Visit note: a logistics operator that runs the tool stores of moulding plants. Its people cart mould inserts from store to machine by hand. It wants a low, laser-guided transport robot: a self-driving base with a flat deck. It would take 300 a year, run them itself and repair them with its own technicians.

**Load.** 100 kg on a base about 200 mm square. The load's centre is up to 100 mm from the middle of the deck and 150 mm above it.

**Driving.** 1.2 m/s on the level. Short ramps of up to 5 degrees at 0.5 m/s. Door strips up to 10 mm high. After an emergency stop or loss of power it must stand within 1 m on the level, and must hold on the ramp.

**Size.** At most 760 long and 600 wide, everything included, with the deck no higher than 300. It must turn on the spot in an 850 mm aisle. Two people lift it into a van: 55 kg at most.

**Guidance.** A clear laser view of at least 200 degrees. Jobs come over the site's wireless network. Its lights must be visible from every corner.

**Energy.** 3 hours between charges. The docks exist: 28.8 V, 5 A, with two level contacts 87 and 107 mm above the floor and an infrared beam. The dock's head is 160 wide, up to 155 high, and reaches out 60.

**Place.** Indoors, on dry, hard floors. The aisles are closed to people while robots run, but technicians go in. They need an emergency stop within reach even when the robot is docked.

**Upkeep.** One technician with hand tools changes any wheel in half an hour. One person can push a dead robot away on the level.

We have sheet-metal, machining, moulding and assembly shops, and regular suppliers of castings, extrusions, forgings, printed parts, wiring, electronics and coatings.

## Design

## What the floor and the load ask

I estimate the robot at 42 kg and size it for 150 kg all-up, or 1,472 N.

- Ramp: 1,472 × sin 5° = 128 N, plus 2% rolling drag (29 N), makes 157 N.
- Speed: 1.2 m/s on a 170 mm wheel is 135 rpm.
- Energy: 150 W for 3 h is 450 Wh.

## Turning in 850 mm without losing grip

| Choice | Option | Result |
|---|---|---|
| Drive | **Two wheels at mid-length, a caster in each corner** | Turning circle 760 mm |
| | Two wheels 230 behind the middle, casters at the nose | The nose corners sweep 1,170 mm: too wide |
| | Four roller wheels | Four motors and drives instead of two, and no smaller circle |
| Floor contact | Six wheels on a rigid frame | With the front casters on a 10 mm strip, the drive wheels hang 5 mm in the air |
| | Sprung drive wheels | 157 N at a friction of 0.5 needs 314 N on them; the empty robot weighs only 471 N as drawn, which leaves its casters about 39 N each |
| | **Rockers** | Grip grows with the load, without springs |
| Motor | Geared motor in line with the wheel | At about 180 mm long, a pair fills the width the battery needs |
| | **Hub motor** | Leaves the middle free |

## Rockers that keep the load behind their pivots

On each side a rocker joins the drive wheel to the front caster. Its pivot is 132 ahead of the axle and 98 behind the swivel. The rear casters are fixed to the frame, so the frame stands on the pivots and the rear casters. A load 100 ahead of the middle is still 32 behind the pivots.

The price is grip. With a central load the drive wheels carry 230/362 × 98/230 = 27% of the weight, and about 21% when they climb with the load at the back. A 5 degree ramp then takes a friction of about 0.5.

A 10 mm strip under a drive wheel turns the rocker by 10/230 + 4.3/362 rad, or 3.2 degrees. Rubber buffers end the swing at 4.5 degrees each way.

I estimate that a strip taken at speed puts 1.45 kN on a front caster and 2.2 kN on a rear one. The caster arm is 8 mm plate. Beside the frame post it is 47 wide. With the force at the swivel axis it bends there with 1,450 × 76 / 503 = 219 MPa, and with 283 MPa when the wheel trails toward the nose, both before any twist. So it is S355. Every strip repeats the knock, so the arm's fatigue life must still be worked out from the number of crossings. The rocker turns in two bronze bushes on a hardened 16 mm pin.

## Torque, brakes and stopping

The ramp takes 157 × 0.085 / 2 = 6.7 N m per wheel. The bought motor gives 6 N m rated and 16 peak, so a ramp is a short overload. Level running takes 1.2 N m.

Each motor has a 10 N m spring-applied brake that closes when it loses its supply. Holding on the ramp takes 5.4 N m of each. Together they can hold back with 235 N. With the load at the front of its zone, the tail stays down to about 340 N.

With the load at the back and the casters trailing, the drive wheels bear only about 16% of the weight while they brake a forward run. At a friction of 0.6, the tyres and drag then give 166 N, or 1.1 m/s². From 1.2 m/s that is 0.65 m, plus 0.12 m for 0.1 s of delay. I count on 0.8 m at most.

A twist-lock handle on the tail opens both brakes by cable without any supply. While it is out, the robot cannot drive.

## Frame, deck and an unbroken view

The base plate carries four posts, two cross rails and two side rails. The 3 mm deck is screwed to the cross rails, 314 apart, and to the edge of the skin. With the load 100 off the middle, one rail takes 82% of 1,000 N. Over 328 mm between posts that is 67 N m, or about 100 MPa.

The scanner stands in a slot across the nose, open from 168 to 224 mm. The upper band hangs from a wall behind the slot and from the deck, so no pillar interrupts the view: 226 degrees, limited by the shell's edges. The scanner is levelled from below by four screws on rubber washers.

## Pieces for 300 a year

Laser-cut sheet needs no tools of its own, so it makes nearly everything. It asks for single-curved skins, bend reliefs, and screw holes that take up the scatter of bends and welds.

| Pieces | Material | Process |
|---|---|---|
| Base plate, caster seats, cheeks, cross rails | S235, 3 to 6 mm | Laser, tap, bend, weld, powder |
| Posts, side rails, buffer seats | S235 tube and flat | Saw, drill, tap, weld, powder |
| Deck | S235, 3 mm | Laser, countersink, powder |
| Shell, tail plate, bands, tabs, sills, angles, rear panel | DC01, 1.5 mm | Laser, bend or roll, powder |
| Slot floor, roof and wall | DC01, 1.2 mm | Laser, bend, powder |
| Scanner bracket | DC01, 1.5 mm | Laser, bend, zinc |
| Wheel carriers | 6061-T6 | Mill, anodise |
| Axle clamps | 6061-T6 | Saw, drill, anodise |
| Caster arms | S355, 8 mm | Laser, drill, tap, powder |
| Pivot pins | 42CrMo4 | Turn, harden, grind, blacken |
| Wheel arches, battery tray and cover, shelf, light carriers | 5052, 1.5 mm | Laser; all but the carriers bent |
| Lenses | Polycarbonate | Injection moulding |
| Contact holder | Acetal | Mill |
| Charging strips | Brass | Laser, tap, nickel |
| Interface board | FR4, 1.6 mm | Board maker |

Bought: hub motors with brakes, casters, bushes, buffers, a 25.6 V 20 Ah battery, driver, computer, router, scanner, switchgear, buttons and fasteners.

## Leads that move and plugs that cannot be swapped

Each motor lead leaves through the hollow axle and swings in a free bow, 95 long, to a tie on the base plate. It is the only electric lead that flexes with the rocker. The brake cables rise and fall in a slot of each wheel arch. The scanner's network lead is tied to the base plate beside the router, where otherwise only its plug's latch would hold it. On the board, plugs that would do harm in each other's place differ in family or in poles.

## Building it, and reaching the wheels

1. Weld the frame, ream the pivot holes in line, then coat it.
2. Build the rockers on the bench, pin them in and clamp the motors from below.
3. Fit casters, driver, switchgear, battery and shelf, then the tail plate with its sockets. With a test lead for the shell's buttons, the chassis can now run without its shell.
4. Lower the shell, which hangs on four plugs. Add bands, scanner and deck.

A caster comes off with four screws from below. For a drive wheel, take off the deck, raise the shelf that covers the driver, unplug the motor lead from the driver and its brake cores from the board, cut its tie, unhook the brake cable and undo four M6 screws.

## Check against the note

- **Load, 100 kg:** to be tested; by calculation the cross rails carry it. Keep heavy loads off the deck's ends: I estimate that the skin over the tail opening yields from about 200 N and the slot roof from about 810 N.
- **Speed, 1.2 m/s:** to be tested.
- **Ramp:** to be tested for motor heat. It needs a friction of about 0.5. The 0.5 m/s limit is software and not safety-rated. A safety-rated speed monitor has to enforce it from marks ahead of each ramp: downhill, as little as 166 − 128 = 38 N is left to stop the robot, which from 1.2 m/s takes 0.5 × 150 × 1.2² / 38 = 2.8 m. The ramps' friction must be measured, as 0.5 instead of 0.6 costs 0.1 × 16% × 1,472 = 24 N of the 38 N.
- **10 mm strips:** to be tested. They need a run-up of about 0.5 m/s, and more in reverse with the load at the back. The tail edge asked for below makes reversing too slow for that, so the robot has to cross them nose first. The 2.2 kN knock is three times the 70 kg rating of a rear caster. All four have to be replaced by casters proven for knocks of 1.5 × 2.2 = 3.3 kN, no higher, with no more trail and no harder tyres: the front knock may grow only 355 / 283 = 1.25 times before the caster arm yields. Whether such a caster is sold must still be checked.
- **Stop within 1 m:** 0.8 m at most by calculation; to be tested. So is holding on the ramp, which takes 5.4 of each brake's 10 N m.
- **Size:** met, at 684 × 557 × 267 with stop buttons. A tail edge that ends short of the dock's body makes it at most 684 + 35 = 719 long.
- **Turning:** met as drawn, 760 mm; to be checked again with the tail edge, whose ends sweep wider.
- **Mass:** 42 kg estimated at the start; the pieces as drawn add up to about 48 kg. To be weighed. The changes that this list asks for may add 55 − 48 = 7 kg at most. With all 7 kg the robot and its load weigh 155 kg, and the sums made for 150 kg have to be redone.
- **View:** met, 226 degrees.
- **Wireless network and lights:** lights met, with a lamp round each corner. The router has two outside antennas; reception to be tested, above all on the dock, whose head covers the tail antenna.
- **3 hours:** 512 Wh / 150 W = 3.4 h when new; missed once the pack has faded below 88%. So the robot reports its pack's capacity, and the pack is renewed at 88%, which costs more packs. The 150 W must first be measured with the safety devices on: each 10 W more raises the 88% by 30 / 512, or 6 points. A full charge takes at least 4 h at 5 A.
- **Dock:** met in its sizes; docking itself is to be tested. The contacts are at 87 and 107, and the tail's stop button ends 35 short of the dock's body.
- **Emergency stop:** met, with one button at the tail and one on each side, where they stay free on the dock. With one side bare, a technician there would have to reach across the 500 wide deck and its load. The two side buttons make the robot 500 + 2 × 28.5 = 557 wide.
- **Wheel change in half an hour:** to be tested. All wheels come off downward, and one technician cannot lift 48 kg, so a jack or stand has to be chosen first.
- **Pushing:** about 29 N loaded, by calculation; to be tested.
- **Other weak spots:** the scanner is not safety-rated and there is no bumper, so the robot is unfit for aisles shared with people. Technicians do go in, so a safety-rated scanner that sees past the longest stop, downhill too, and a pressure-sensitive tail edge on both sides of the dock's head must open the stop circuit. The robot may then reverse only to dock, at 0.15 m/s, and the edge has to give by its stop of 0.15² / (2 × 1.1) + 0.1 × 0.15 = 0.025 m; slot height, room for a larger scanner ahead of the router and the gap in the edge have to be worked out. The model below has none of the changes this list still asks for, and they hold up its release.

design.py (build123d, millimetres) builds the pieces and their assembly, and ends with product, the parts list, where each made piece names the folder of its shop programs. Its other words: bodies: what moves as one, the first standing still; joins: how the copies of a body hold; joints: a tree, each at 0 in the pose drawn; holds_by: the pair that keeps a setting, or hand, or load; stops: copies that meet at the end of a range; couples: gears, screws, belts and cables; rolls: how it runs on the floor; cables: drawn only; order: each copy with the way it comes from, and how far; show: about six seconds of the product at work; along: threaded on before the wire is fixed; carries: the load of its use; yearly: how many are made in a year; spec: the ratings, loads, sizes and flows of such a product; drives: what moves each axis; tools: tool points with their payload. Part 1 of 3:

FILE: design.py
import math
from itertools import accumulate

from build123d import *

# Indoor transport robot with two hub motors. The nose points to -x, the left side to -y.

# ---- Stock
SKIN, LINER, SHEET, PLATE = 1.5, 1.2, 1.5, 3  # each is bent on an inner radius of its thickness
RELIEF = 2
CLEAR = {3: 3.4, 4: 4.5, 6: 6.6}
COARSE_M4 = 5  # clearance hole that takes up the scatter of bent and welded pieces
PITCH = {3: 0.5, 4: 0.7, 6: 1}
SINK = {4: 9, 6: 13.5}  # countersinks for ISO 10642 heads
CLINCH = {3: (4.2, 6.3, 1.5), 4: (5.4, 7.9, 2), 6: (8.7, 11, 4)}  # hole, body, height
FLOATING = (9.35, 11.2, 3.3)  # the same for a floating clinch nut M4, whose thread shifts 0.4 each way to meet a countersunk screw
LEAD_IN, BOX_RELIEF = 0.5, 1
EDGE_BREAK = 0.2  # brushed onto the cut edges of the large panels that a hand meets

# ---- Shell, bands and deck
LENGTH, WIDTH, CORNER = 656, 500, 85
SHELL_LOW, DECK_LOW = 58, 264
DECK_TOP, DECK_LIP = DECK_LOW + PLATE, 1
SEAM = 0.2  # root gap of the shell's butt weld, in the middle of the nose
NOTCH_X, NOTCH_Z = -177, 124
BAND_INSET, BAND_END, BAND_LOW = 2.5, -165, 118  # both bands tuck inside the shell
BAND_LEG_Y = 76  # the lower band's nose stands on the base plate
FLOOR_Z, ROOF_Z = 168, 224
NOSE_X = -LENGTH / 2 + BAND_INSET
DECK_HOLE, FLOOR_HOLE, SMALL_HOLE = (-285, -121), (-313, -128), 6
EDGE_SCREW, NOSE_SCREW_Y, DECK_SCREW_Y = 12, -135, 142
TAB_WIDTH, TAB_FOOT, TAB_HEIGHT, TAB_HOLE = 30, 20, 22, EDGE_SCREW - SKIN
TAB_END_Y = 112
SIDE_ANGLE, SIDE_ANGLE_X, TAIL_ANGLE = 390, 35, 320  # stiffen the shell's top edge
SILL, SILL_SCREW_X, SILL_WHEEL, SILL_FOOT = 280, 115, 202, 7.5  # stiffens its bottom edge beside each wheel
LIGHT_Z, LIGHT_HEIGHT, LIGHT_SPAN = 242, 24, 74
FRONT_LIGHT_START, REAR_LIGHT_START = 13, 6  # degrees round the corner from the side
LENS_PROUD, LENS_WALL, LENS_RIM, LENS_PLAY = 0.6, 2, 3, 0.4
LENS_STEP, LENS_FILLET = 1.5, 0.6
LED, LED_X, LED_LEAD_Y = (3, 70, 10), 60, 28  # the strip is stuck on its carrier and shines outward, at the lens
LED_CARRIER, LED_SCREW_Y, LED_BOSS, LED_PILOT = (100, 20), 42, 4.4, (1.85, 12)
BUTTON_X, POWER_Z, RESET_Z, BUTTON_THREAD, BUTTON_DEPTH = 187, 177, 140, 19, 34

# ---- Slot wall and scanner
WALL_BACK = -175
WALL_FRONT = WALL_BACK - LINER
WALL_HALF, WALL_LOW, WALL_TOP = 245, 118, 263
WALL_LEG_Y, WALL_LEG, WALL_FOOT, WALL_FOOT_HOLE = 100, 40, 22, 13
WALL_SCREW_Z, WALL_SCREW_YS = 251, (-110, 0, 110)
FLANGE_HALF, FLANGE, FLANGE_HOLE, FLANGE_SCREW_YS = 205, 18, 10, (-190, -135, 135, 190)  # the flanges' screws are driven through the open slot
FLANGE_SCREW_ZS = (FLOOR_Z + FLANGE_HOLE, ROOF_Z - FLANGE_HOLE)
TONGUE, TONGUE_Y, TONGUE_PLAY = (8, 14), 226, 0.4  # the roof hangs in the wall by two tongues until it is screwed
GROMMET_HOLE, GROMMETS_YZ = 22, ((0, 136), (-224, 243), (224, 243))  # a network plug passes
SCANNER_X, SCANNER_Z, SCANNER_BODY, SCANNER_HEAD, SCANNER_PITCH, SCANNER_PLUG = -284, 120, 60, 54, 46, (16, 8)
BRACKET = (60, 70, 19)  # along x, across the legs, foot
BRACKET_FEET, BRACKET_PLAY = (40, 90), 2.5  # scanner and bracket go in from below, through the base plate
LEVELLER, LEVELLER_FITTED = (4.3, 12, 4), 3.2  # a rubber washer on each screw of the bracket: half a turn tilts the beam 0.5 degrees

# ---- Tail, stop buttons and antennas
# The tail plate stands on the frame and carries the breaker and all else of the tail; the shell lifts off past it, by a doorway that is open below
DOORWAY, TAIL_TOP, TAIL_FLANGE = (268, 236), 240, 18  # width and top of the doorway
TAIL_ARM, TAIL_ARM_Z, LAP_SCREW_Y, LAP_SCREW_ZS = 22, 223, 143, (80, 222)  # two arms reach the rear posts
PANEL_Y, PANEL_Z, PANEL, PANEL_DEPTH, PANEL_FLANGE, PANEL_LAP, PANEL_SCREWS = -34, 196, (160, 70), 31, 20, 2, (184, 44)  # a recess that guards toggle and handle
STOP_THREAD, CHARGE_THREAD, DATA_THREAD, BREAKER_THREAD, RELEASE_THREAD = 22, 16, 22, 12, 16
PANEL_HOLES = {"release": (-54, RELEASE_THREAD), "charge": (-20, CHARGE_THREAD), "breaker": (16, BREAKER_THREAD), "data": (56, DATA_THREAD)}  # from its middle, thread
TAIL_STOP_YZ, SIDE_STOP_XZ = (98, PANEL_Z), (-130, 216)  # all mushrooms stand wholly proud; the two on the sides stay free on the dock
STOP_HEIGHT, STOP_DEPTH, CHARGE_DEPTH, DATA_DEPTH, BREAKER, BREAKER_POLES = 28.5, 44, 20, 30, (38, 50, 40), (19, 34)
RELEASE_DEPTH, RELEASE_ROD, RELEASE_STROKE, RELEASE_GRIP = 40, 8, 16, (40, 11, 28)  # the T-handle that opens both brakes: long, thick, top
RELEASE_BACK, RELEASE_SEATS = 7, 7  # the barrel's back wall, and the pitch of the two cables in it
HOLDER_Z, HOLDER, HOLDER_BOSS, HOLDER_SCREWS, BOSS_CORNER = 97, (144, 54, 17), (112, 40), (128, 36), 6
HOLDER_PROUD = 4  # the dock's head, 160 wide and 155 high at most, reaches 60 out to the strips, past the stop button
STRIP, STRIP_PITCH, STRIP_SCREWS, STRIP_PLAY = (100, 12, 6), 20, 76, 0.3
LUG_Y, LUG_SLOT = 20, (52, 10)  # each lug is screwed to its strip, metal on metal
SENSOR_Z, SONAR_Y, SENSOR_THREAD, SENSOR_DEPTH = 142, 112, 16, 22
ANTENNA, ANTENNA_THREAD, ANTENNA_STUD = (36, 3), 12, 10  # one on the nose and one on the tail, both outside the steel
NOSE_ANTENNA_Z, TAIL_ANTENNA_YZ = (ROOF_Z + DECK_LOW) / 2, (56, SENSOR_Z)

# ---- Casters
CASTER_X, CASTER_Y, CASTER_D, CASTER_WIDTH, TRAIL = 230, 186, 75, 28, 22
CASTER_HEIGHT, CASTER_PLATE, CASTER_PITCH = 100, 90, 72
CASTER_HUB, FORK_GAP, FORK_SHEET, FORK_TIP = 48, 32, 2.5, 15
CASTERS = {"front left": (-1, -1, -20), "rear left": (1, -1, 15), "front right": (-1, 1, 0), "rear right": (1, 1, 0)}  # corner, swivel angle

# ---- Drive wheels
WHEEL_D, RIM_D, FACE_D, TYRE_WIDTH, WHEEL_Y = 170, 134, 110, 46, 215
SPOKES, SPOKE_WIDTH, SPOKE_ANGLE = 5, 4, -108
AXLE_Z = WHEEL_D / 2
AXLE_D, AXLE_FLAT, AXLE_FIT, AXLE_MOUTH = 16, 6, 0.03, 16.5  # with its clamp off, the motor comes out downward
TEETH, MAGNETS, COVER_SCREWS, COVER_CIRCLE = 27, 30, 6, 61.5
MOTOR_BEARING, MOTOR_BEARINGS_Z = (20, 37, 9), (7, -23)  # ball bearing 6904
BRAKE_D, BRAKE_FACE = 96, -43  # on the motor's inner side
LEVER_R, LEVER_Z, LEVER_THICK, LEVER_RING, LEVER_LUG_X = 60, -37.5, 3, 42, 38  # its hand release: a ring on ball ramps, which opens it turned either way
LEVER_TURN = round(math.degrees(RELEASE_STROKE / LEVER_R), 1)
BOWDEN, BOWDEN_BEND = 5, 40
TYRE_RIB = (71, 0.6)  # radius and height of the bead on each sidewall

# ---- Rockers
# On each side one rocker carries the drive wheel and the front caster. The frame stands on the two pivots and the rear casters,
# so the pivots lie well ahead of the load, whose centre is within 100 of the deck's middle and 150 above it at most.
# With 100 kg at the front of that zone the tail stays down until the tyres hold back with 340 N (2.3 m/s2), which takes a friction of 0.8.
# The brakes give 235 N, on a ramp as on the level, and the motors 141 N at their rated torque.
# The drive wheels bear 27% of the weight with a central load and 21% with one at the back, which climbs a 5 degree ramp at a friction of 0.5
PIVOT_X, PIVOT_BOSS, PIVOT_PLAY = -132, (26, 30), 0.5
PIN_D, PIN_FIT, PIN_LENGTH, PIN_HEAD = 16, 0.03, 53, (19, 7)  # the journal is hardened and ground, f7; the head is the hexagon bar
PIN_SPIGOT, PIN_THREAD, PIN_PITCH = 5.5, (10, 22), 1.5  # the nut takes 25 N m: 130 MPa under the shoulder
PIN_UNDERCUT, PIN_RELIEF = (1, 0.3), (3, 7.7)  # wide and deep at each shoulder; wide and across behind the thread
PIN_WASHER = (10.5, 20, 2)  # ISO 7089
BUSH_D, BUSH_LENGTH, BUSH_FLANGE, BUSH_PRESS = 20, 16, (24, 2), 0.04
BUSH_BORE = PIN_D + 0.05  # as sold; pressed in, it closes by 0.03 and leaves 0.05 of play
CARRIER_WIDTH, CARRIER_NOSE, CARRIER_TOP = 40, PIVOT_X - PIVOT_BOSS[0] / 2, CASTER_HEIGHT - AXLE_Z
CARRIER_Y = WHEEL_Y + BRAKE_FACE - CARRIER_WIDTH / 2
SADDLE_HALF, SADDLE_LOW, CARRIER_FILLET, CARRIER_ROUND = 23, 0.5 - AXLE_FLAT, 8.5, 3
CLAMP, CLAMP_SCREWS, CLAMP_THREAD = (2 * SADDLE_HALF, CARRIER_WIDTH, 10), (30, 22), 14
ARM_THICK, ARM_TAIL, ARM_WINDOW, ARM_CORNER = 8, -62, 50, 5
ARM_ROOT = 12  # the inside corner behind the post, where the caster's load enters the carrier
ARM_SCREW_X, ARM_SCREWS, ARM_DOWEL_XS = -91, (38, 22), (-110, -72)
ARM_WAIST = ((-94, 186), (-112, 222), (-172, 180), -142)  # round the tyre, then round the post
DOWEL, DOWEL_LENGTH, DOWEL_PROUD, DOWEL_SEAT, DOWEL_SLIP = 5, 12, 5, 4.98, 5.1
BUFFER, BUFFER_ARM, BUFFER_STUD = (20, 10), 47, 6  # under the carrier
TOP_BUFFER, TOP_BUFFER_XY, TOP_BUFFER_GAP = (20, 25), (-43, 142), 7.8  # over it, high enough for the rocker to pass under its seat
BUFFER_SEAT, BUFFER_SEAT_HOLE = (30, 32, 6), 6
BUFFER_SEAT_Z = CASTER_HEIGHT + TOP_BUFFER_GAP + TOP_BUFFER[1]
ROCK = 4.5  # degrees each way to the buffers: the foot of a 5 degree ramp takes 3.3, a 10 mm sill 3.3
CHEEK_GAP = CARRIER_WIDTH + 2 * BUSH_FLANGE[1] + PIVOT_PLAY
CHEEK_THICK, CHEEK_TAIL, CHEEK_CROWN, CHEEK_HEIGHTS = 6, -94, 10, (25, 33, 20)  # at the post, over the pin, at its tail
HORN_UNDERCUT = (20, 40)  # long and high: the inner cheek's foot ends short of the corner of the clamp's bay
CHEEK_TAB, CHEEK_TAB_XS, CHEEK_TAB_PLAY = (16, 3.5), (-150, -108), 0.2
CHEEK_YS = (CARRIER_Y - (CHEEK_GAP + CHEEK_THICK) / 2, CARRIER_Y + (CHEEK_GAP + CHEEK_THICK) / 2)

# ---- Frame
BASE_LOW, BASE_THICK, BASE_INSET, BASE_WINDOW = 61, 4, 4, (96, 156)
BASE_TOP = BASE_LOW + BASE_THICK
WHEEL_BAY, BRAKE_BAY, CLAMP_BAY, CASTER_BAY, ROCKER_BAY = (92, 187), (52, 169), (26, 128), 56, (-172, 125)
POST, POST_WALL, POST_X = 20, 3, 157
POST_Y = CARRIER_Y + (CHEEK_GAP - POST) / 2  # the outer cheeks lie against the front posts
POST_LENGTH = DECK_LOW - PLATE - BASE_TOP
RAIL_LENGTH, RAIL_WIDTH, RAIL_HEIGHT = 380, 36, 22
BAR_LENGTH, BAR_HEIGHT, BAR_THICK, BAR_Z = 2 * POST_X + POST, 20, 6, 194
BAR_FACE = POST_Y - POST / 2
SEAT_THICK, SEAT_IN, SEAT_OUT, SEAT_NOTCH, SEAT_CORNER = 4, 63, 48, 10, 12
ARCH_HALF, ARCH_OUT, ARCH_LOW, ARCH_TOP, ARCH_SCREW_X = 99, 240, BASE_TOP + 1, 208, 70
ARCH_NOTCH = (28, 116)  # ahead of this x and under this z the rocker swings
ARCH_SLOT = (44, 12)  # the brake's Bowden cable rises and falls in it
BRACKET_LOW = BASE_LOW - LEVELLER_FITTED - SHEET

# ---- Battery and electrics
BATTERY, BATTERY_X, BATTERY_PLAY = (120, 180, 150), -65, 1
PAD, PAD_Y, PAD_FITTED = (70, 25, 8), 72, 5.8
BATTERY_GLANDS = ((46, 70), (46, 50), (46, -40))  # plus, minus, CAN
TRAY_LIP, COVER_WIDTH, COVER_HALF, COVER_FEET = 16, 70, 111, (48, 206)
COVER_HEIGHT = BATTERY[2] + PAD_FITTED + SHEET
COVER_TOP = BASE_TOP + SHEET + COVER_HEIGHT
COUPLER_Y, COUPLER_PITCH, COUPLER = -40, 19, (37, 48, 16)  # two-pole connector SB50
DRIVER_X, DRIVER, DRIVER_FEET, MOTOR_PORT_X = 87, (97, 150, 31), (80, 140), 20  # its motor sockets lie toward the tail
RESISTOR_XY, RESISTOR, RESISTOR_FEET = (185, -50), (16, 50, 16), 62
SHELF_X, SHELF = 72, (128, 244, 12)  # it lifts straight out, between battery, cross rail and wire saddles
PILLAR, PILLAR_THREADS, PILLAR_X, PILLAR_PITCH = (7, 60), (6, 10), 91, (62, 230)
SHELF_TOP = BASE_TOP + PILLAR[1] + SHEET
COMPUTER_Y, COMPUTER, COMPUTER_FEET = 53, (120, 110, 45), (75, 75)  # VESA 75
BOARD_Y, BOARD, BOARD_CORNER, BOARD_SCREW, STANDOFF = -58, (120, 100, 1.6), 3, 3.2, 8
BOARD_Z = SHELF_TOP - SHEET + STANDOFF
BOARD_HOLES = [(x, y) for x in (-55, 0, 55) for y in (-45, 45)]
# Leads that would do harm in each other's place differ in family or in poles. Each kind: family, poles, and its sockets on the board
HEADERS = {"light": ("XH", 2, {"front lights": (-44, -44), "rear lights": (-33, -44)}), "contactor": ("XH", 3, {"contactor": (10, 44)}),
           "brake": ("XH", 4, {"left brake": (12, -44), "right brake": (15, -33)}), "stop": ("XH", 5, {"tail stop": (-3, -33), "right stop": (-21, -33), "left stop": (40, -33)}),
           "button": ("XH", 6, {"buttons": (-16, -44)}), "relay": ("XH", 9, {"safety relay": (31, 44)}),
           "computer": ("PH", 3, {"computer": (-41, 44)}), "bus": ("PH", 4, {"battery": (-27, 44), "can": (-13, 44)}), "sensor": ("PH", 8, {"tail sensors": (-41, -33)}),
           "supply": ("XT30", 2, {"supply": (41, -43)}), "dock": ("MSTB", 2, {"dock": (27, -43)}), "converter": ("MC", 2, {"converter": (46, 32)})}
# Each family: pitch, hole, header (longer than its row of pins by, thick, high) and plug (longer by, thick, in, out)
FAMILIES = {"XH": (2.5, 0.95, (4.9, 5.8, 7), (3.1, 3.6, 5, 4)), "PH": (2, 0.75, (3.9, 4.5, 6), (2.3, 2.6, 4, 3.5)), "XT30": (5, 1.8, (5.2, 5.2, 10), (3.6, 3.2, 6, 7)),
            "MSTB": (5.08, 1.4, (7, 8.6, 12), (5, 6, 8, 10)), "MC": (3.81, 1.2, (5.2, 7.2, 9), (3.6, 5, 6, 9))}
PLUGS = {kind: (FAMILIES[family][0] * (poles - 1) + FAMILIES[family][3][0], *FAMILIES[family][3][1:])
         for kind, (family, poles, *_) in (HEADERS | {"signal": ("PH", 5), "sound": ("PH", 2)}).items()}
PLUGS |= {"power": (6, 6, 7, 7), "drive": (18, 8, 8, 14), "resistor": (13, 9, 8, 14), "motor": (34, 10, 7, 12), "network": (11.7, 7, 12, 16),
          "serial": (17, 8, 6, 18)}  # wide, thick, in, out
PLUG_GRIP = 0.06
DIN_X, DIN_LENGTH, DIN_SCREW_Y = 240, 236, 111
DIN_WIDTH, DIN_HEIGHT = 35, 7.5  # EN 60715 top-hat rail
FUSE, FUSE_POLE = (64, 8, 44), 24
MODULE, POLE, TERMINAL_Z, BLOCK, CONVERTER, END_CLAMP = (82, 36), 9, 30, (50, 28, 35), (90, 52), (46, 6)
RELAY, RELAY_TERMINALS = (90, 22.5, 70), ((28, 38), 5)
DIN_ROW = {"End clamp-1": END_CLAMP[1], "Safety relay-1": RELAY[1], "Charge fuse-1": FUSE[1], "Board fuse-1": FUSE[1], "Plus block-1": BLOCK[1], "Minus block-1": BLOCK[1],
           "Precharge terminal-1": FUSE[1], "Contactor-1": MODULE[1], "Converter-1": CONVERTER[1], "End clamp-2": END_CLAMP[1]}  # side by side, from the left
DIN_YS = [end - (width + sum(DIN_ROW.values())) / 2 for width, end in zip(DIN_ROW.values(), accumulate(DIN_ROW.values()))]
RELAY_Y, FUSE_Y, BOARD_FUSE_Y, PLUS_Y, MINUS_Y, PRECHARGE_Y, CONTACTOR_Y, CONVERTER_Y = DIN_YS[1:-1]
ROUTER_XY, ROUTER, ROUTER_FEET, ROUTER_SMA_YS = (-212, -10), (74, 83, 25), 95, (22, 34)
SPEAKER_XY, SPEAKER, SPEAKER_FEET = (-240, 90), (50, 50, 22), 62
SADDLE_XS, ROOF_SADDLE, SHELL_SADDLE = (-110, 5, 110), (-290, 100), ((-60, 40), 226)
TIE_XY, TIE_TURN, TIE_WIDTH, TIE_HEIGHT, TAIL_TIE, SCANNER_TIE = (66, 97), 35, 4, 10.5, (12.5, 90), (-139, -64)
# Each motor lead has 95 of free length between axle and tie, and flexes on about 5 diameters from buffer to buffer
MOTOR_BOW, MOTOR_BEND = ((12, 97, 82, -45), (38, 86, 78, 0)), ((82, 103, 78, 0), (99, 96, 83, -45))  # before and behind the tie: x, y, z and heading

UP = (Align.CENTER, Align.CENTER, Align.MIN)
DOWN = (Align.CENTER, Align.CENTER, Align.MAX)
CUT = Mode.SUBTRACT
FLIP = Rot(180, 0, 0)


def grid(pitch, x=0, y=0):
    """The four corners of a rectangle about x, y."""
    return [(x + i * pitch[0] / 2, y + j * pitch[1] / 2) for i in (-1, 1) for j in (-1, 1)]


def bent(points, thickness, plane):
    """The section of a sheet with square bends, from the corners of its middle line."""
    line = [Vector(p) for p in points]
    ways = [(b - a).normalized() for a, b in zip(line, line[1:])]
    aside = [Vector(-w.Y, w.X) * thickness / 2 for w in (ways[0], *(a + b for a, b in zip(ways, ways[1:])), ways[-1])]
    with BuildSketch(plane) as section:
        Polygon(*[p - n for p, n in zip(line, aside)], *[p + n for p, n in zip(line, aside)][::-1], align=None)
        for corner, a, b in zip(line[1:], ways, ways[1:]):
            for side, radius in ((1, thickness), (-1, 2 * thickness)):
                fillet(section.vertices().sort_by_distance(corner + (b - a) * side * thickness / 2)[0], radius)
    return section.sketch


def cut_edges(piece, thickness):
    """Where a sheet's two faces meet its cut outline and openings; round holes are left out."""
    beside = {}
    for face in piece.faces():
        for edge in face.edges():
            beside.setdefault(edge, []).append(face)
    return [edge for edge, (one, *other) in beside.items()
            if other and not edge.is_closed and abs(edge.length - thickness) > 0.05 and one.normal_at(edge @ 0.5).dot(other[0].normal_at(edge @ 0.5)) < 0.5]


def hat(width, height, foot):
    """The section of a top-hat bracket across y, standing on z = 0."""
    leg, low, high = (width - SHEET) / 2, SHEET / 2, height - SHEET / 2
    toe = width / 2 + foot
    return bent([(-toe, low), (-leg, low), (-leg, high), (leg, high), (leg, low), (toe, low)], SHEET, Plane.YZ)


def turned(*points):
    """Half the section of a round piece, as (radius, z)."""
    with BuildSketch(Plane.XZ) as section:
        with BuildLine():
            Polyline(*points, close=True)
        make_face()
    return section.sketch


# ---- Where things are fixed
SIDES = [Rot(0, 0, 0), Rot(0, 0, 180)]  # the right motor is the left one, turned round
TAIL = Location(Plane((LENGTH / 2 - SKIN, 0, 0), x_dir=(0, 1, 0), z_dir=(1, 0, 0)))  # the tail plate's face
NOSE = Location(Plane((NOSE_X, 0, 0), x_dir=(0, -1, 0), z_dir=(-1, 0, 0)))
LEFT_WALL = Location(Plane((0, -WIDTH / 2, 0), x_dir=(1, 0, 0), z_dir=(0, -1, 0)))
RIGHT_WALL = Location(Plane((0, WIDTH / 2, 0), x_dir=(1, 0, 0), z_dir=(0, 1, 0))) * Pos(SIDE_STOP_XZ[0], -SIDE_STOP_XZ[1])  # at the stop button
WALL_REAR = Location(Plane((WALL_BACK, 0, 0), x_dir=(0, 1, 0), z_dir=(1, 0, 0)))
WALL_FACE = WALL_REAR * Pos(0, 0, -LINER)
INNER_X, INNER_Y = LENGTH / 2 - SKIN, WIDTH / 2 - SKIN
SILLS = [Pos(0, s * INNER_Y, BASE_TOP) * Rot(0, 0, -90 * s) for s in (-1, 1)]
LOW_TABS = [Pos(-INNER_X, s * TAB_END_Y, BASE_TOP) for s in (-1, 1)]
TAIL_FEET = [Pos(INNER_X - SHEET, s * TAB_END_Y, BASE_TOP) * Rot(0, 0, 180) for s in (-1, 1)]
LAP_SCREWS = [(s * LAP_SCREW_Y, z) for s in (-1, 1) for z in LAP_SCREW_ZS]
SHELL_FEET = [sill * Pos(0, s * SILL_SCREW_X) for sill in SILLS for s in (-1, 1)] + LOW_TABS
BAND_FEET = [Pos(NOSE_X + SKIN, s * BAND_LEG_Y, BASE_TOP) for s in (-1, 1)]
TOP_EDGES = [Pos(x, y, DECK_LOW) * Rot(0, 0, turn) * FLIP  # left, right, tail, nose
             for x, y, turn in ((0, -INNER_Y, 90), (0, INNER_Y, -90), (INNER_X, 0, 180), (NOSE_X + SKIN, NOSE_SCREW_Y, 0))]
TAB_EYE = Pos(TAB_HOLE, 0, SHEET)
TAB_NUTS = BAND_FEET + SHELL_FEET + TAIL_FEET
SKIN_SCREWS = [tuple((tab * TAB_EYE).position)[:2] for tab in TAB_NUTS]  # from below
RAIL_SCREWS = grid((2 * POST_X, 2 * DECK_SCREW_Y))
DECK_SCREWS = RAIL_SCREWS + [tuple((tab * TAB_EYE).position)[:2] for tab in TOP_EDGES]
FRONT_LIGHTS = [Pos(NOSE_X + CORNER, s * (WIDTH / 2 - BAND_INSET - CORNER), LIGHT_Z) * Rot(0, 0, s * (90 + FRONT_LIGHT_START + LIGHT_SPAN / 2)) for s in (-1, 1)]
REAR_LIGHTS = [Pos(LENGTH / 2 - CORNER, s * (WIDTH / 2 - CORNER), LIGHT_Z) * Rot(0, 0, s * (90 - REAR_LIGHT_START - LIGHT_SPAN / 2)) for s in (-1, 1)]
LIGHT_END = LIGHT_SPAN / 2 - math.degrees(LIGHT_HEIGHT / 2 / CORNER)
BASE_TAPS = {
    "wall": (4, [(WALL_BACK - WALL_FOOT_HOLE, s * WALL_LEG_Y) for s in (-1, 1)]),
    "scanner": (4, grid(BRACKET_FEET, SCANNER_X)),
    "router": (4, [(ROUTER_XY[0], ROUTER_XY[1] + s * ROUTER_FEET / 2) for s in (-1, 1)]),
    "speaker": (4, [(SPEAKER_XY[0] + s * SPEAKER_FEET / 2, SPEAKER_XY[1]) for s in (-1, 1)]),
    "driver": (4, grid(DRIVER_FEET, DRIVER_X)),
    "resistor": (4, [(RESISTOR_XY[0], RESISTOR_XY[1] + s * RESISTOR_FEET / 2) for s in (-1, 1)]),
    "shelf": (4, grid(PILLAR_PITCH, PILLAR_X)),
    "rail": (4, [(DIN_X, s * DIN_SCREW_Y) for s in (-1, 1)]),
    "battery": (4, grid(COVER_FEET, BATTERY_X)),
    "buffer": (6, [(PIVOT_X + BUFFER_ARM, s * CARRIER_Y) for s in (-1, 1)])}
CASTER_BOLTS = grid((CASTER_PITCH, CASTER_PITCH))


# ---- Skin
def light_window():
    """The opening for a corner light, about the corner's axis and centred on +x."""
    with BuildPart() as window:
        with BuildSketch(Plane.XZ.rotated((0, 0, -LIGHT_END))):
            with Locations((CORNER, 0)):
                Rectangle(12, LIGHT_HEIGHT)
        revolve(axis=Axis.Z, revolution_arc=2 * LIGHT_END)
        with PolarLocations(CORNER, 2, -LIGHT_END, 4 * LIGHT_END):
            Cylinder(LIGHT_HEIGHT / 2, 12, rotation=(0, 90, 0))
    return window.part


def make_shell(edge=EDGE_BREAK):
    window, down = light_window(), Pos(0, 0, -SHELL_LOW)
    with BuildPart() as shell:
        with BuildSketch():
            RectangleRounded(LENGTH, WIDTH, CORNER)
            RectangleRounded(2 * INNER_X, 2 * INNER_Y, CORNER - SKIN, mode=CUT)
            with Locations((-LENGTH / 2, 0)):
                Rectangle(10, SEAM, mode=CUT)
        extrude(amount=DECK_LOW - SHELL_LOW)
        with Locations((NOTCH_X, 0, NOTCH_Z - SHELL_LOW)):
            Box(LENGTH, 2 * WIDTH, DECK_LOW, align=(Align.MAX, Align.CENTER, Align.MIN), mode=CUT)
        with Locations([down * light for light in REAR_LIGHTS]):
            add(window, mode=CUT)
        with BuildSketch(Plane(down * LEFT_WALL)):
            with Locations((BUTTON_X, POWER_Z), (BUTTON_X, RESET_Z)):
                Circle(BUTTON_THREAD / 2 + 0.2)
            with Locations(SIDE_STOP_XZ):
                Circle(STOP_THREAD / 2 + 0.2)
        extrude(amount=-SKIN, mode=CUT)
        with BuildSketch(Plane(down * RIGHT_WALL)):  # for the stop button
            Circle(STOP_THREAD / 2 + 0.2)
        extrude(amount=-SKIN, mode=CUT)
        with BuildSketch(Plane(down * TAIL)):  # the doorway
            RectangleRounded(DOORWAY[0], 2 * DOORWAY[1], 8)
            with Locations(LAP_SCREWS):
                Circle(COARSE_M4 / 2)
        extrude(amount=SKIN, mode=CUT)
        if edge:
            chamfer(cut_edges(shell.part, SKIN), edge)  # at the seam, the weld fills it
    return shell.part


def make_tail_plate(edge=EDGE_BREAK):
    """Its face is on z = 0, with y up from the floor. Flanges stiffen its sides and top, and an arm reaches forward from each side."""
    mid, slack, reach = SHEET / 2, 2 * SHEET + BOX_RELIEF, INNER_X - POST_X
    side, top = BAR_FACE - mid, TAIL_TOP - mid
    with BuildPart() as plate:
        sides = bent([(-side, -TAIL_FLANGE), (-side, -mid), (side, -mid), (side, -TAIL_FLANGE)], SHEET, Plane.XZ.offset(-SHELL_LOW))
        extrude(sides, amount=TAIL_TOP - slack - SHELL_LOW, dir=(0, 1, 0))
        extrude(bent([(SHELL_LOW, -mid), (top, -mid), (top, -TAIL_FLANGE)], SHEET, Plane.YZ), amount=BAR_FACE - slack, both=True)
        for s in (-1, 1):
            with BuildSketch(Plane.YZ.offset(s * side)):
                with Locations((TAIL_ARM_Z, -2 * SHEET)):
                    RectangleRounded(TAIL_ARM, reach + POST / 2 - 2 * SHEET, 3, align=(Align.CENTER, Align.MAX))
                with Locations((TAIL_ARM_Z, -reach)):
                    Circle(COARSE_M4 / 2, mode=CUT)
            extrude(amount=mid, both=True)
        with BuildSketch():
            with Locations((PANEL_Y, PANEL_Z)):
                RectangleRounded(PANEL[0] - 2 * PANEL_LAP, PANEL[1] - 2 * PANEL_LAP, 8)
                with GridLocations(*PANEL_SCREWS, 2, 2):
                    Circle(COARSE_M4 / 2)
            with Locations(TAIL_STOP_YZ):
                Circle(STOP_THREAD / 2 + 0.2)
            with Locations((-SONAR_Y, SENSOR_Z), (0, SENSOR_Z), (SONAR_Y, SENSOR_Z)):
                Circle(SENSOR_THREAD / 2 + 0.2)
            with Locations(TAIL_ANTENNA_YZ):
                Circle(ANTENNA_THREAD / 2 + 0.2)
            with Locations((0, HOLDER_Z)):
                RectangleRounded(HOLDER_BOSS[0] + 0.6, HOLDER_BOSS[1] + 0.6, BOSS_CORNER + 0.3)
                with GridLocations(*HOLDER_SCREWS, 2, 2):
                    Circle(CLEAR[4] / 2)
            with Locations(LAP_SCREWS):
                Circle(CLINCH[4][0] / 2)
        extrude(amount=-SHEET, mode=CUT)
        if edge:
            chamfer(cut_edges(plate.part, SHEET), edge)
    return plate.part


def nose(inset, end):
    """The bands' outline, less inset, from the nose back to x = end."""
    with BuildSketch() as outline:
        RectangleRounded(-2 * (NOSE_X + inset), WIDTH - 2 * (BAND_INSET + inset), CORNER - inset)
        split(bisect_by=Plane.YZ.offset(end), keep=Keep.BOTTOM)
    return outline.sketch


def make_lower_band(edge=EDGE_BREAK):
    with BuildPart() as band:
        extrude(nose(0, BAND_END), amount=FLOOR_Z - BAND_LOW)
        extrude(nose(SKIN, 0), amount=FLOOR_Z - BAND_LOW, mode=CUT)
        with Locations([(NOSE_X + SKIN / 2, s * BAND_LEG_Y) for s in (-1, 1)]):  # legs
            Box(SKIN, TAB_WIDTH, BAND_LOW - BASE_TOP - 2 * SHEET, align=DOWN)
        if edge:
            chamfer(cut_edges(band.part, SKIN), edge)
    return band.part


def make_upper_band(edge=EDGE_BREAK):
    window = light_window()
    with BuildPart() as band:
        extrude(nose(0, BAND_END), amount=DECK_LOW - ROOF_Z)
        extrude(nose(SKIN, 0), amount=DECK_LOW - ROOF_Z, mode=CUT)
        with Locations([Pos(0, 0, -ROOF_Z) * light for light in FRONT_LIGHTS]):
            add(window, mode=CUT)
        with BuildSketch(Plane(NOSE)):  # for the antenna
            with Locations((0, NOSE_ANTENNA_Z - ROOF_Z)):
                Circle(ANTENNA_THREAD / 2 + 0.2)
        extrude(amount=-SKIN, mode=CUT)
        if edge:
            chamfer(cut_edges(band.part, SKIN), edge)
    return band.part


def slot_plate(way):
    """A plate inside a band, above (1) or below (-1) its seen face on z = 0, with a flange that turns into the slot, against the wall."""
    root, back, mid = WALL_FRONT - 3 * LINER, WALL_FRONT - LINER / 2, way * LINER / 2
    with BuildPart() as plate:
        extrude(nose(SKIN, WALL_FRONT), amount=way * LINER)
        with Locations((root, 0, 0)):
            Box(10, 2 * (FLANGE_HALF + RELIEF), 10, align=(Align.MIN, Align.CENTER, Align.CENTER), mode=CUT)
        extrude(bent([(root, mid), (back, mid), (back, -way * FLANGE)], LINER, Plane.XZ), amount=FLANGE_HALF, both=True)
        with BuildSketch(Plane.YZ.offset(WALL_FRONT)):
            with Locations([(y, -way * FLANGE_HOLE) for y in FLANGE_SCREW_YS]):
                Circle(COARSE_M4 / 2)
        extrude(amount=-LINER, mode=CUT)
    return plate.part


def make_slot_floor():
    plate = slot_plate(-1)
    with BuildPart() as floor:
        add(plate)
        with Locations(FLOOR_HOLE):
            Hole(SMALL_HOLE / 2)
        with Locations((SCANNER_X, 0)):  # for the scanner's head
            Hole(SCANNER_HEAD / 2 + 2)
    return floor.part


def make_slot_roof():
    plate = slot_plate(1)
    with BuildPart() as roof:
        add(plate)
        with BuildSketch():  # tongues
            with Locations([(WALL_FRONT, s * TONGUE_Y) for s in (-1, 1)]):
                RectangleRounded(2 * TONGUE[0], TONGUE[1], 3)
        extrude(amount=LINER)
    return roof.part


def make_slot_wall(edge=EDGE_BREAK):
    """Its back is on x = 0 and its feet on z = 0."""
    mid = LINER / 2
    with BuildPart() as wall:
        with BuildSketch(Plane.YZ):
            with Locations((0, (WALL_LOW + WALL_TOP) / 2 - BASE_TOP)):
                RectangleRounded(2 * WALL_HALF, WALL_TOP - WALL_LOW, 2)
        extrude(amount=-LINER)
        for s in (-1, 1):
            leg = bent([(-WALL_FOOT, mid), (-mid, mid), (-mid, WALL_LOW - BASE_TOP)], LINER, Plane.XZ.offset(s * WALL_LEG_Y))
            extrude(leg, amount=WALL_LEG / 2, both=True)
        with BuildSketch(Plane.YZ.shift_origin((0, 0, -BASE_TOP))):
            with Locations([(y, WALL_SCREW_Z) for y in WALL_SCREW_YS]):
                Circle(COARSE_M4 / 2)
            with Locations([(y, z) for y in FLANGE_SCREW_YS for z in FLANGE_SCREW_ZS]):
                Circle(CLINCH[4][0] / 2)
            with Locations(*GROMMETS_YZ):
                Circle(GROMMET_HOLE / 2)
            with Locations([(s * TONGUE_Y, ROOF_Z + mid) for s in (-1, 1)]):
                Rectangle(TONGUE[1] + 2 * TONGUE_PLAY, LINER + 2 * TONGUE_PLAY)
        extrude(amount=-LINER, mode=CUT)
        with Locations([(-WALL_FOOT_HOLE, s * WALL_LEG_Y) for s in (-1, 1)]):
            Hole(COARSE_M4 / 2)
        if edge:
            chamfer(cut_edges(wall.part, LINER), edge)
    return wall.part


def make_deck(edge=EDGE_BREAK):
    with BuildPart() as deck:
        with BuildSketch():
            RectangleRounded(LENGTH + 2 * DECK_LIP, WIDTH + 2 * DECK_LIP, CORNER + DECK_LIP)
            with Locations(DECK_HOLE):
                Circle(SMALL_HOLE / 2, mode=CUT)
        extrude(amount=PLATE)
        with Locations([(x, y, PLATE) for x, y in DECK_SCREWS]):
            CounterSinkHole(COARSE_M4 / 2, SINK[4] / 2, counter_sink_angle=90)
        if edge:
            chamfer(cut_edges(deck.part, PLATE), edge)
    return deck.part


def angle(length, nut, *holes):
    """An angle along y that is spot welded inside the skin, with its back on x = 0 and its foot on z = 0."""
    mid = SHEET / 2
    with BuildPart() as piece:
        extrude(bent([(TAB_FOOT, mid), (mid, mid), (mid, TAB_HEIGHT)], SHEET, Plane.XZ), amount=length / 2, both=True)
        with Locations([(TAB_HOLE, y) for y in holes]):
            Hole(nut[0] / 2)
    return piece.part


def make_shell_tab():
    return angle(TAB_WIDTH, CLINCH[4], 0)


def make_deck_tab():
    return angle(TAB_WIDTH, FLOATING, 0)


def make_side_angle():  # one hole serves the left side, the other the right
    return angle(SIDE_ANGLE, FLOATING, -SIDE_ANGLE_X, SIDE_ANGLE_X)


def make_tail_angle():
    return angle(TAIL_ANGLE, FLOATING, 0)


def make_sill():
    plain = angle(SILL, CLINCH[4], -SILL_SCREW_X, SILL_SCREW_X)
    with BuildPart() as sill:
        add(plain)
        with BuildSketch():
            with Locations((SILL_FOOT + TAB_FOOT, 0)):
                RectangleRounded(2 * TAB_FOOT, SILL_WHEEL, 4)
        extrude(amount=SHEET, mode=CUT)
    return sill.part


def lens_layer(inner, outer, grow, edge=0):
    """What lies between two radii inside the light window's outline, seen along x, grown all round, its outer edge rounded."""
    radius = CORNER - SKIN
    straight = radius * math.sin(math.radians(LIGHT_END))
    tip = radius * math.sin(math.radians(LIGHT_SPAN / 2)) - straight
    with BuildPart() as layer:
        with BuildSketch(Plane.YZ):
            Rectangle(2 * straight, LIGHT_HEIGHT + 2 * grow)
            with GridLocations(2 * straight, 0, 2, 1):
                Ellipse(tip + grow, LIGHT_HEIGHT / 2 + grow)
        extrude(amount=2 * CORNER)
        Cylinder(outer, 2 * LIGHT_HEIGHT, rotation=(0, 0, 180), mode=Mode.INTERSECT)
        Cylinder(inner, 2 * LIGHT_HEIGHT, rotation=(0, 0, 180), mode=CUT)
        if edge:
            fillet(layer.faces().sort_by_distance((2 * CORNER, 0, 0))[0].edges(), edge)
    return layer.part


def make_lens():
    seat, face = CORNER - SKIN, CORNER + LENS_PROUD
    rim = lens_layer(seat - LENS_WALL, seat, LENS_RIM)  # bonded behind the sheet
    boss = lens_layer(seat - 1, face, -LENS_PLAY, LENS_PROUD)
    hollow = lens_layer(seat - 2 * LENS_WALL, face - LENS_WALL, -LENS_PLAY - LENS_STEP, LENS_FILLET)
    inward = [Pos(LED_X, s * LED_SCREW_Y) * Rot(0, 90, 0) for s in (-1, 1)]
    with BuildPart() as posts:  # for the light carrier
        with Locations(inward):
            Cone(LED_BOSS / 2, LED_BOSS / 2 + 0.2, CORNER - LED_X - 8, align=UP)
            Cone(LED_PILOT[0] / 2, LED_PILOT[0] / 2 - 0.12, LED_PILOT[1], align=UP, mode=CUT)
        Cylinder(face - LENS_WALL / 2, LIGHT_HEIGHT, rotation=(0, 0, 180), mode=Mode.INTERSECT)
    with BuildPart() as lens:
        add(rim)
        add(boss)
        add(hollow, mode=CUT)
        add(posts.part)
    return lens.part


def make_light_carrier():
    with BuildPart() as carrier:
        with BuildSketch():
            RectangleRounded(*LED_CARRIER, 3)
            for y, hole in ((LED_SCREW_Y, 2.6), (LED_LEAD_Y, 5)):
                with GridLocations(2 * y, 0, 2, 1):
                    Circle(hole / 2, mode=CUT)
        extrude(amount=SHEET)
    return carrier.part


def make_rear_panel():
    """A pan with its face on z = 0, and two flanges that lie behind the tail plate."""
    mid, rim = SHEET / 2, PANEL_DEPTH - SKIN
    x, y = PANEL[0] / 2 + mid, PANEL[1] / 2 + mid
    sides = [(x + mid + PANEL_FLANGE, rim - mid), (x, rim - mid), (x, -mid)]
    with BuildPart() as panel:
        extrude(bent(sides + [(-u, v) for u, v in sides[::-1]], SHEET, Plane.XZ), amount=PANEL[1] / 2 - SHEET - BOX_RELIEF, both=True)
        extrude(bent([(-y, rim - 0.5), (-y, -mid), (y, -mid), (y, rim - 0.5)], SHEET, Plane.YZ), amount=PANEL[0] / 2 - SHEET - BOX_RELIEF, both=True)
        for place, thread in PANEL_HOLES.values():
            with Locations((place, 0)):
                Hole(thread / 2 + 0.2)
        with GridLocations(*PANEL_SCREWS, 2, 2):
            Hole(CLINCH[4][0] / 2)
    return panel.part


def make_contact_holder():
    """Its face lies on z = 0, and its boss stands out through the tail plate."""
    with BuildPart() as holder:
        with BuildSketch(Plane.XY.offset(-HOLDER[2])):
            Rectangle(*HOLDER[:2])
        extrude(amount=HOLDER[2] - HOLDER_PROUD - SKIN)
        with BuildSketch():
            RectangleRounded(*HOLDER_BOSS, BOSS_CORNER)
        extrude(amount=-HOLDER_PROUD - SKIN)
        with BuildSketch():
            with GridLocations(0, STRIP_PITCH, 1, 2):
                SlotOverall(STRIP[0] + 2 * STRIP_PLAY, STRIP[1] + 2 * STRIP_PLAY)
        extrude(amount=-STRIP[2], mode=CUT)
        with BuildSketch():
            with GridLocations(0, STRIP_PITCH, 1, 2):
                SlotOverall(*LUG_SLOT)
        extrude(amount=-HOLDER[2], mode=CUT)
        with GridLocations(STRIP_SCREWS, STRIP_PITCH, 2, 2):
            Hole(CLEAR[4] / 2)
        with GridLocations(*HOLDER_SCREWS, 2, 2):
            Hole(4 / 2)
    return holder.part


def make_charging_strip():
    with BuildPart() as strip:
        with BuildSketch():
            SlotOverall(*STRIP[:2])
        extrude(amount=STRIP[2])
        with Locations((-STRIP_SCREWS / 2, 0), (STRIP_SCREWS / 2, 0), (LUG_Y, 0)):
            Hole(4 / 2)
    return strip.part


# ---- Frame
def make_base_plate(edge=EDGE_BREAK):
    half_x, half_y = LENGTH / 2 - BASE_INSET, WIDTH / 2 - BASE_INSET
    with BuildPart() as base:
        with BuildSketch() as outline:
            Rectangle(2 * half_x, 2 * (CASTER_Y - CASTER_BAY))
            Rectangle(2 * (CASTER_X - CASTER_BAY), 2 * half_y)
            with Locations([(ROCKER_BAY[0], s * half_y) for s in (-1, 1)]):
                Rectangle(half_x, 2 * (half_y - ROCKER_BAY[1]), align=(Align.MAX, Align.CENTER), mode=CUT)
            for half, start in (WHEEL_BAY, BRAKE_BAY, CLAMP_BAY):
                with GridLocations(0, 2 * half_y, 1, 2):
                    Rectangle(2 * half, 2 * (half_y - start), mode=CUT)
            fillet(outline.vertices(), 5)
            with Locations(SPEAKER_XY):
                with GridLocations(8, 0, 5, 1):
                    SlotOverall(32, 4, rotation=90, mode=CUT)
            with GridLocations(2 * POST_X, 2 * POST_Y, 2, 2):  # vents of the posts
                Circle(3, mode=CUT)
            with Locations([(x, s * y) for x in CHEEK_TAB_XS for y in CHEEK_YS for s in (-1, 1)]):
                Rectangle(CHEEK_TAB[0] + CHEEK_TAB_PLAY, CHEEK_THICK + CHEEK_TAB_PLAY, mode=CUT)
            with Locations((SCANNER_X, 0)):
                RectangleRounded(BRACKET[0] + 2 * BRACKET_PLAY, BRACKET[1] + 2 * BRACKET_PLAY, BRACKET_PLAY, mode=CUT)
            with Locations(SKIN_SCREWS):
                Circle(COARSE_M4 / 2, mode=CUT)
            with Locations((BATTERY_X, 0)):  # the battery's tray closes it
                RectangleRounded(*BASE_WINDOW, 10, mode=CUT)
        extrude(amount=BASE_THICK)
        for thread, spots in BASE_TAPS.values():
            with Locations(spots):
                Hole(thread / 2)
        if edge:
            chamfer(cut_edges(base.part, BASE_THICK), edge)
    return base.part


def make_caster_seat():
    """Its underside is on z = 0, about the swivel's axis."""
    mid, leg, foot = SEAT_THICK / 2, SEAT_THICK / 2 - SEAT_IN, BASE_TOP - CASTER_HEIGHT
    start = SEAT_NOTCH - SEAT_IN
    with BuildPart() as seat:
        with BuildSketch() as top:
            with Locations((start, start)):
                Rectangle(SEAT_OUT - start, SEAT_OUT - start, align=Align.MIN)
            fillet(top.vertices().sort_by(Axis((0, 0, 0), (1, 1, 0)))[-1], SEAT_CORNER)
            with GridLocations(CASTER_PITCH, CASTER_PITCH, 2, 2):
                Circle(CLINCH[6][0] / 2, mode=CUT)
        extrude(amount=SEAT_THICK)
        for plane, way in ((Plane.XZ.offset(-start), (0, 1, 0)), (Plane.YZ.offset(start), (1, 0, 0))):
            extrude(bent([(start, mid), (leg, mid), (leg, foot)], SEAT_THICK, plane), amount=SEAT_OUT - start, dir=way)
    return seat.part


def make_post():
    with BuildPart() as post:
        with BuildSketch():
            RectangleRounded(POST, POST, 1.5 * POST_WALL)
            RectangleRounded(POST - 2 * POST_WALL, POST - 2 * POST_WALL, POST_WALL / 2, mode=CUT)
        extrude(amount=POST_LENGTH)
        with Locations(Pos(0, 0, TAIL_ARM_Z - BASE_TOP) * Rot(90, 0, 0)):  # for the tail plate; all four posts are alike
            Hole(4 / 2)
    return post.part


def make_cross_rail():
    """A channel with its back on z = 0."""
    leg, mid = (RAIL_WIDTH - PLATE) / 2, -PLATE / 2
    with BuildPart() as rail:
        extrude(bent([(-leg, -RAIL_HEIGHT), (-leg, mid), (leg, mid), (leg, -RAIL_HEIGHT)], PLATE, Plane.XZ), amount=RAIL_LENGTH / 2, both=True)
        with GridLocations(0, 2 * DECK_SCREW_Y, 1, 2):
            Hole(FLOATING[0] / 2)
        with BuildSketch(Plane.YZ.offset(-RAIL_WIDTH / 2)):
            with Locations([(y, WALL_SCREW_Z - DECK_LOW) for y in WALL_SCREW_YS]):
                Circle(CLINCH[4][0] / 2)
        extrude(amount=PLATE, mode=CUT)
    return rail.part


def make_side_rail():
    with BuildPart() as bar:
        Box(BAR_LENGTH, BAR_HEIGHT, BAR_THICK, align=DOWN)
        with GridLocations(2 * ARCH_SCREW_X, 0, 2, 1):
            Hole(4 / 2)
    return bar.part


def cheek(hole, *tail):
    """One side of a rocker's fork, drawn flat, with its foot on y = 0 and two tabs that stand in the base plate. Its corners behind the pin are given from the foot up."""
    front, (at_post, crown, _) = -POST_X - POST / 2, CHEEK_HEIGHTS
    with BuildPart() as plate:
        with BuildSketch() as outline:
            Polygon((front, 0), *tail, (PIVOT_X + CHEEK_CROWN, crown), (PIVOT_X - CHEEK_CROWN, crown), (front, at_post), align=None)
            fillet([v for v in outline.vertices() if 0 < v.Y <= crown], CHEEK_THICK)
            with Locations([(x, 0) for x in CHEEK_TAB_XS]):
                Rectangle(*CHEEK_TAB, align=(Align.CENTER, Align.MAX))
        extrude(amount=CHEEK_THICK / 2, both=True)
        with Locations((PIVOT_X, AXLE_Z - BASE_TOP)):
            Hole(hole / 2)
    return plate.part


def make_inner_cheek():  # the pin's spigot lies in it and its shoulder is drawn tight against it; its horn carries the buffer seat
    front, back, top = TOP_BUFFER_XY[0] - BUFFER_SEAT[0] / 2, TOP_BUFFER_XY[0] + BUFFER_SEAT[0] / 2, BUFFER_SEAT_Z - BASE_TOP
    return cheek(PIN_THREAD[0], (back - HORN_UNDERCUT[0], 0), (back, HORN_UNDERCUT[1]), (back, top), (front, top),
                 (front - CHEEK_CROWN, CHEEK_HEIGHTS[2]), (CHEEK_TAIL, CHEEK_HEIGHTS[2]))


def make_outer_cheek():  # the pin's journal lies in it, and its head stands clear
    return cheek(PIN_D, (CHEEK_TAIL, 0), (CHEEK_TAIL, CHEEK_HEIGHTS[2]))

def make_buffer_seat():
    """About its hole, which lies toward +y."""
    with BuildPart() as seat:
        with Locations((0, -BUFFER_SEAT_HOLE)):
            Box(*BUFFER_SEAT, align=UP)
        Hole(6 / 2)
    return seat.part


def make_right_arch():
    """The wheel's housing: a wall on y = 0, with a roof and two ends that reach over the tyre."""
    mid, out, slack = SHEET / 2, ARCH_OUT - BAR_FACE, 2 * SHEET + BOX_RELIEF
    end = ARCH_HALF - mid
    with BuildPart() as arch:
        extrude(bent([(-end, out), (-end, mid), (end, mid), (end, out)], SHEET, Plane.XY.offset(ARCH_LOW)), amount=ARCH_TOP - slack - ARCH_LOW, dir=(0, 0, 1))
        extrude(bent([(mid, ARCH_LOW), (mid, ARCH_TOP - mid), (out, ARCH_TOP - mid)], SHEET, Plane.YZ), amount=ARCH_HALF - slack, both=True)
        with Locations((ARCH_NOTCH[0], 0, ARCH_NOTCH[1])):
            Box(2 * ARCH_HALF, 4 * out, ARCH_TOP, align=(Align.MAX, Align.CENTER, Align.MAX), mode=CUT)
        with Locations([Pos(s * ARCH_SCREW_X, 0, BAR_Z) * Rot(90, 0, 0) for s in (-1, 1)]):
            Hole(COARSE_M4 / 2)
        with BuildSketch(Plane.YZ.offset(ARCH_HALF)):
            with Locations((WHEEL_Y + LEVER_Z - BAR_FACE, AXLE_Z + LEVER_R)):
                SlotOverall(*ARCH_SLOT, rotation=90)
        extrude(amount=-SHEET, mode=CUT)
    return arch.part


def make_left_arch():
    right = make_right_arch()
    with BuildPart() as arch:
        add(right)
        mirror(about=Plane.XZ, mode=Mode.REPLACE)
    return arch.part


# ---- Rockers
def seat_bore(diameter, depth):
    """A seat that goes down from z = 0, with its lead-in."""
    r = diameter / 2
    with BuildPart() as bore:
        revolve(turned((0, 0), (r + LEAD_IN, 0), (r, -LEAD_IN), (r, -depth), (0, -depth)))
    return bore.part


def carrier_outline():
    """A beam with the axle's saddle at its tail, and the pivot's boss at its nose."""
    with BuildSketch(Plane.XZ) as outline:
        with Locations((PIVOT_X, SADDLE_LOW)):
            Rectangle(SADDLE_HALF - PIVOT_X, CARRIER_TOP - SADDLE_LOW, align=Align.MIN)
        with Locations((PIVOT_X, 0)):
            SlotOverall(*PIVOT_BOSS[::-1], rotation=90)
        fillet([v for v in outline.vertices() if 0 < v.X - PIVOT_X < PIVOT_BOSS[0] and abs(v.Y - SADDLE_LOW) < 0.01], CARRIER_FILLET)
        fillet(outline.vertices().group_by(Axis.X)[-1].sort_by(Axis.Y)[-1], CARRIER_ROUND)
    return outline.sketch


def make_wheel_carrier():
    """About the axle, which lies along y."""
    seats = {0: seat_bore(AXLE_D, CARRIER_WIDTH / 2), PIVOT_X: seat_bore(BUSH_D, CARRIER_WIDTH / 2)}
    with BuildPart() as carrier:
        extrude(carrier_outline(), amount=CARRIER_WIDTH / 2, both=True)
        for x, seat in seats.items():
            with Locations([Pos(x, 0, 0) * Rot(turn, 0, 0) * Pos(0, 0, CARRIER_WIDTH / 2) for turn in (90, -90)]):
                add(seat, mode=CUT)
        Box(AXLE_MOUTH, CARRIER_WIDTH, -SADDLE_LOW, align=DOWN, mode=CUT)
        for places, z, way in ((grid(CLAMP_SCREWS), SADDLE_LOW, UP), (grid(ARM_SCREWS, ARM_SCREW_X), CARRIER_TOP, DOWN)):
            with Locations([(x, y, z) for x, y in places]):
                Cylinder(6 / 2, CLAMP_THREAD, align=way, mode=CUT)
                Hole((6 - PITCH[6]) / 2)
        with Locations([(x, 0) for x in ARM_DOWEL_XS]):
            Hole(DOWEL_SEAT / 2)
    return carrier.part


def make_caster_arm():
    """As it lies on the right; the left one is turned over."""
    inner, half = CARRIER_Y - CARRIER_WIDTH / 2, CASTER_PLATE / 2
    (tyre, shoulder, post, behind_post), (front, rear) = ARM_WAIST, (-CASTER_X - half, -CASTER_X + half)
    with BuildPart() as arm:
        with BuildSketch() as outline:
            Polygon((ARM_TAIL, inner), (ARM_TAIL, tyre[1]), tyre, shoulder, (rear, CASTER_Y + half), (front, CASTER_Y + half), (front, CASTER_Y - half),
                    (rear + ARM_CORNER, CASTER_Y - half), post, (behind_post, post[1]), (behind_post, inner), align=None)
            root, *corners = outline.vertices().sort_by_distance((behind_post, post[1], 0))
            fillet(corners, ARM_CORNER)
            fillet(outline.vertices().sort_by_distance(root)[0], ARM_ROOT)
            with Locations((-CASTER_X, CASTER_Y)):
                Circle(ARM_WINDOW / 2, mode=CUT)
        extrude(amount=ARM_THICK)
        with Locations(grid(ARM_SCREWS, ARM_SCREW_X, CARRIER_Y)):
            Hole(CLEAR[6] / 2)
        with Locations([(x, CARRIER_Y) for x in ARM_DOWEL_XS]):
            Hole(DOWEL_SLIP / 2)
        with Locations((-CASTER_X, CASTER_Y)), Locations(CASTER_BOLTS):
            Hole(6 / 2)
    return arm.part


def make_axle_clamp():
    with BuildPart() as clamp:
        Box(*CLAMP, align=DOWN)
        with GridLocations(*CLAMP_SCREWS, 2, 2):
            Hole(CLEAR[6] / 2)
    return clamp.part


def make_bush():
    r, bore, (flange, rim) = (BUSH_D + BUSH_PRESS) / 2, BUSH_BORE / 2, BUSH_FLANGE
    with BuildPart() as bush:
        revolve(turned((bore + 0.3, rim), (flange / 2, rim), (flange / 2, 0), (r, 0), (r, 0.3 - BUSH_LENGTH), (r - 0.3, -BUSH_LENGTH),
                       (bore + 0.3, -BUSH_LENGTH), (bore, 0.3 - BUSH_LENGTH), (bore, rim - 0.3)))
    return bush.part


def make_pivot_pin():
    """Its shoulder is on z = 0, with the journal above it and the spigot and thread below."""
    r, (thread, length), (wide, deep) = (PIN_D - PIN_FIT) / 2, PIN_THREAD, PIN_UNDERCUT
    spigot, neck, run_out, (across, head) = (thread - PIN_FIT) / 2, PIN_RELIEF[1] / 2, PIN_SPIGOT + PIN_RELIEF[0], PIN_HEAD
    with BuildPart() as pin:
        revolve(turned((0, -length), (thread / 2 - 1, -length), (thread / 2, 1 - length), (thread / 2, -run_out), (neck, -run_out), (neck, -PIN_SPIGOT),
                       (spigot, -PIN_SPIGOT), (spigot, -wide), (spigot - deep, -wide), (spigot - deep, 0), (r - LEAD_IN, 0), (r, LEAD_IN),
                       (r, PIN_LENGTH - wide), (r - deep, PIN_LENGTH - wide), (r - deep, PIN_LENGTH), (0, PIN_LENGTH)))
        with BuildSketch(Plane.XY.offset(PIN_LENGTH)):
            RegularPolygon(across / 2, 6, major_radius=False)
        extrude(amount=head)
    return pin.part


def make_buffer(diameter, height):
    with BuildPart() as buffer:
        Cylinder(diameter / 2, height, align=UP)
        Cylinder(6 / 2, BUFFER_STUD, align=DOWN)
    return buffer.part


# ---- Brackets and board
def make_battery_tray():
    lip, mid = BATTERY[0] / 2 + BATTERY_PLAY + SHEET / 2, SHEET / 2
    with BuildPart() as tray:
        extrude(bent([(-lip, TRAY_LIP), (-lip, mid), (lip, mid), (lip, TRAY_LIP)], SHEET, Plane.XZ), amount=BATTERY[1] / 2, both=True)
        with BuildSketch():
            RectangleRounded(COVER_WIDTH, 2 * COVER_HALF, 4)
        extrude(amount=SHEET)
        with GridLocations(*COVER_FEET, 2, 2):
            Hole(CLEAR[4] / 2)
    return tray.part


def make_battery_cover():
    width = BATTERY[1] + 2 * (BATTERY_PLAY + SHEET)
    with BuildPart() as cover:
        extrude(hat(width, COVER_HEIGHT, COVER_HALF - width / 2), amount=COVER_WIDTH / 2, both=True)
        with GridLocations(*COVER_FEET, 2, 2):
            Hole(COARSE_M4 / 2)
        with Locations([(0, COUPLER_Y + s * COUPLER_PITCH / 2) for s in (-1, 1)]):
            Hole(CLINCH[3][0] / 2)
    return cover.part


def make_shelf():
    """Its top is on z = 0, with a lip down at each long edge."""
    lip, mid = (SHELF[0] - SHEET) / 2, -SHEET / 2
    with BuildPart() as shelf:
        extrude(bent([(-lip, -SHELF[2]), (-lip, mid), (lip, mid), (lip, -SHELF[2])], SHEET, Plane.XZ), amount=SHELF[1] / 2, both=True)
        with Locations(grid(PILLAR_PITCH, PILLAR_X - SHELF_X) + grid(COMPUTER_FEET, 0, COMPUTER_Y)):
            Hole(CLEAR[4] / 2)
        with Locations([(x, BOARD_Y + y) for x, y in BOARD_HOLES]):
            Hole(CLINCH[3][0] / 2)
    return shelf.part


def make_scanner_bracket():
    with BuildPart() as bracket:
        extrude(hat(BRACKET[1], SCANNER_Z - BRACKET_LOW, BRACKET[2]), amount=BRACKET[0] / 2, both=True)
        with GridLocations(*BRACKET_FEET, 2, 2):
            Hole(CLEAR[4] / 2)
        with GridLocations(SCANNER_PITCH, SCANNER_PITCH, 2, 2):
            Hole(CLEAR[3] / 2)
        Hole(SCANNER_PLUG[0] / 2 + 4)
    return bracket.part


def make_interface_board():
    with BuildPart() as board:
        with BuildSketch():
            RectangleRounded(*BOARD[:2], BOARD_CORNER)
            with Locations(BOARD_HOLES):
                Circle(BOARD_SCREW / 2, mode=CUT)
            for family, poles, sockets in HEADERS.values():
                pitch, hole, *_ = FAMILIES[family]
                with Locations(*sockets.values()), GridLocations(pitch, 0, poles, 1):
                    Circle(hole / 2, mode=CUT)
        extrude(amount=BOARD[2])
    return board.part


# ---- Hub motor, bought. Its axis is z, with the tyre's middle on z = 0 and the outer face up
AXLE_SHOULDER = BRAKE_FACE
AXLE_END = AXLE_SHOULDER - CARRIER_WIDTH - 1
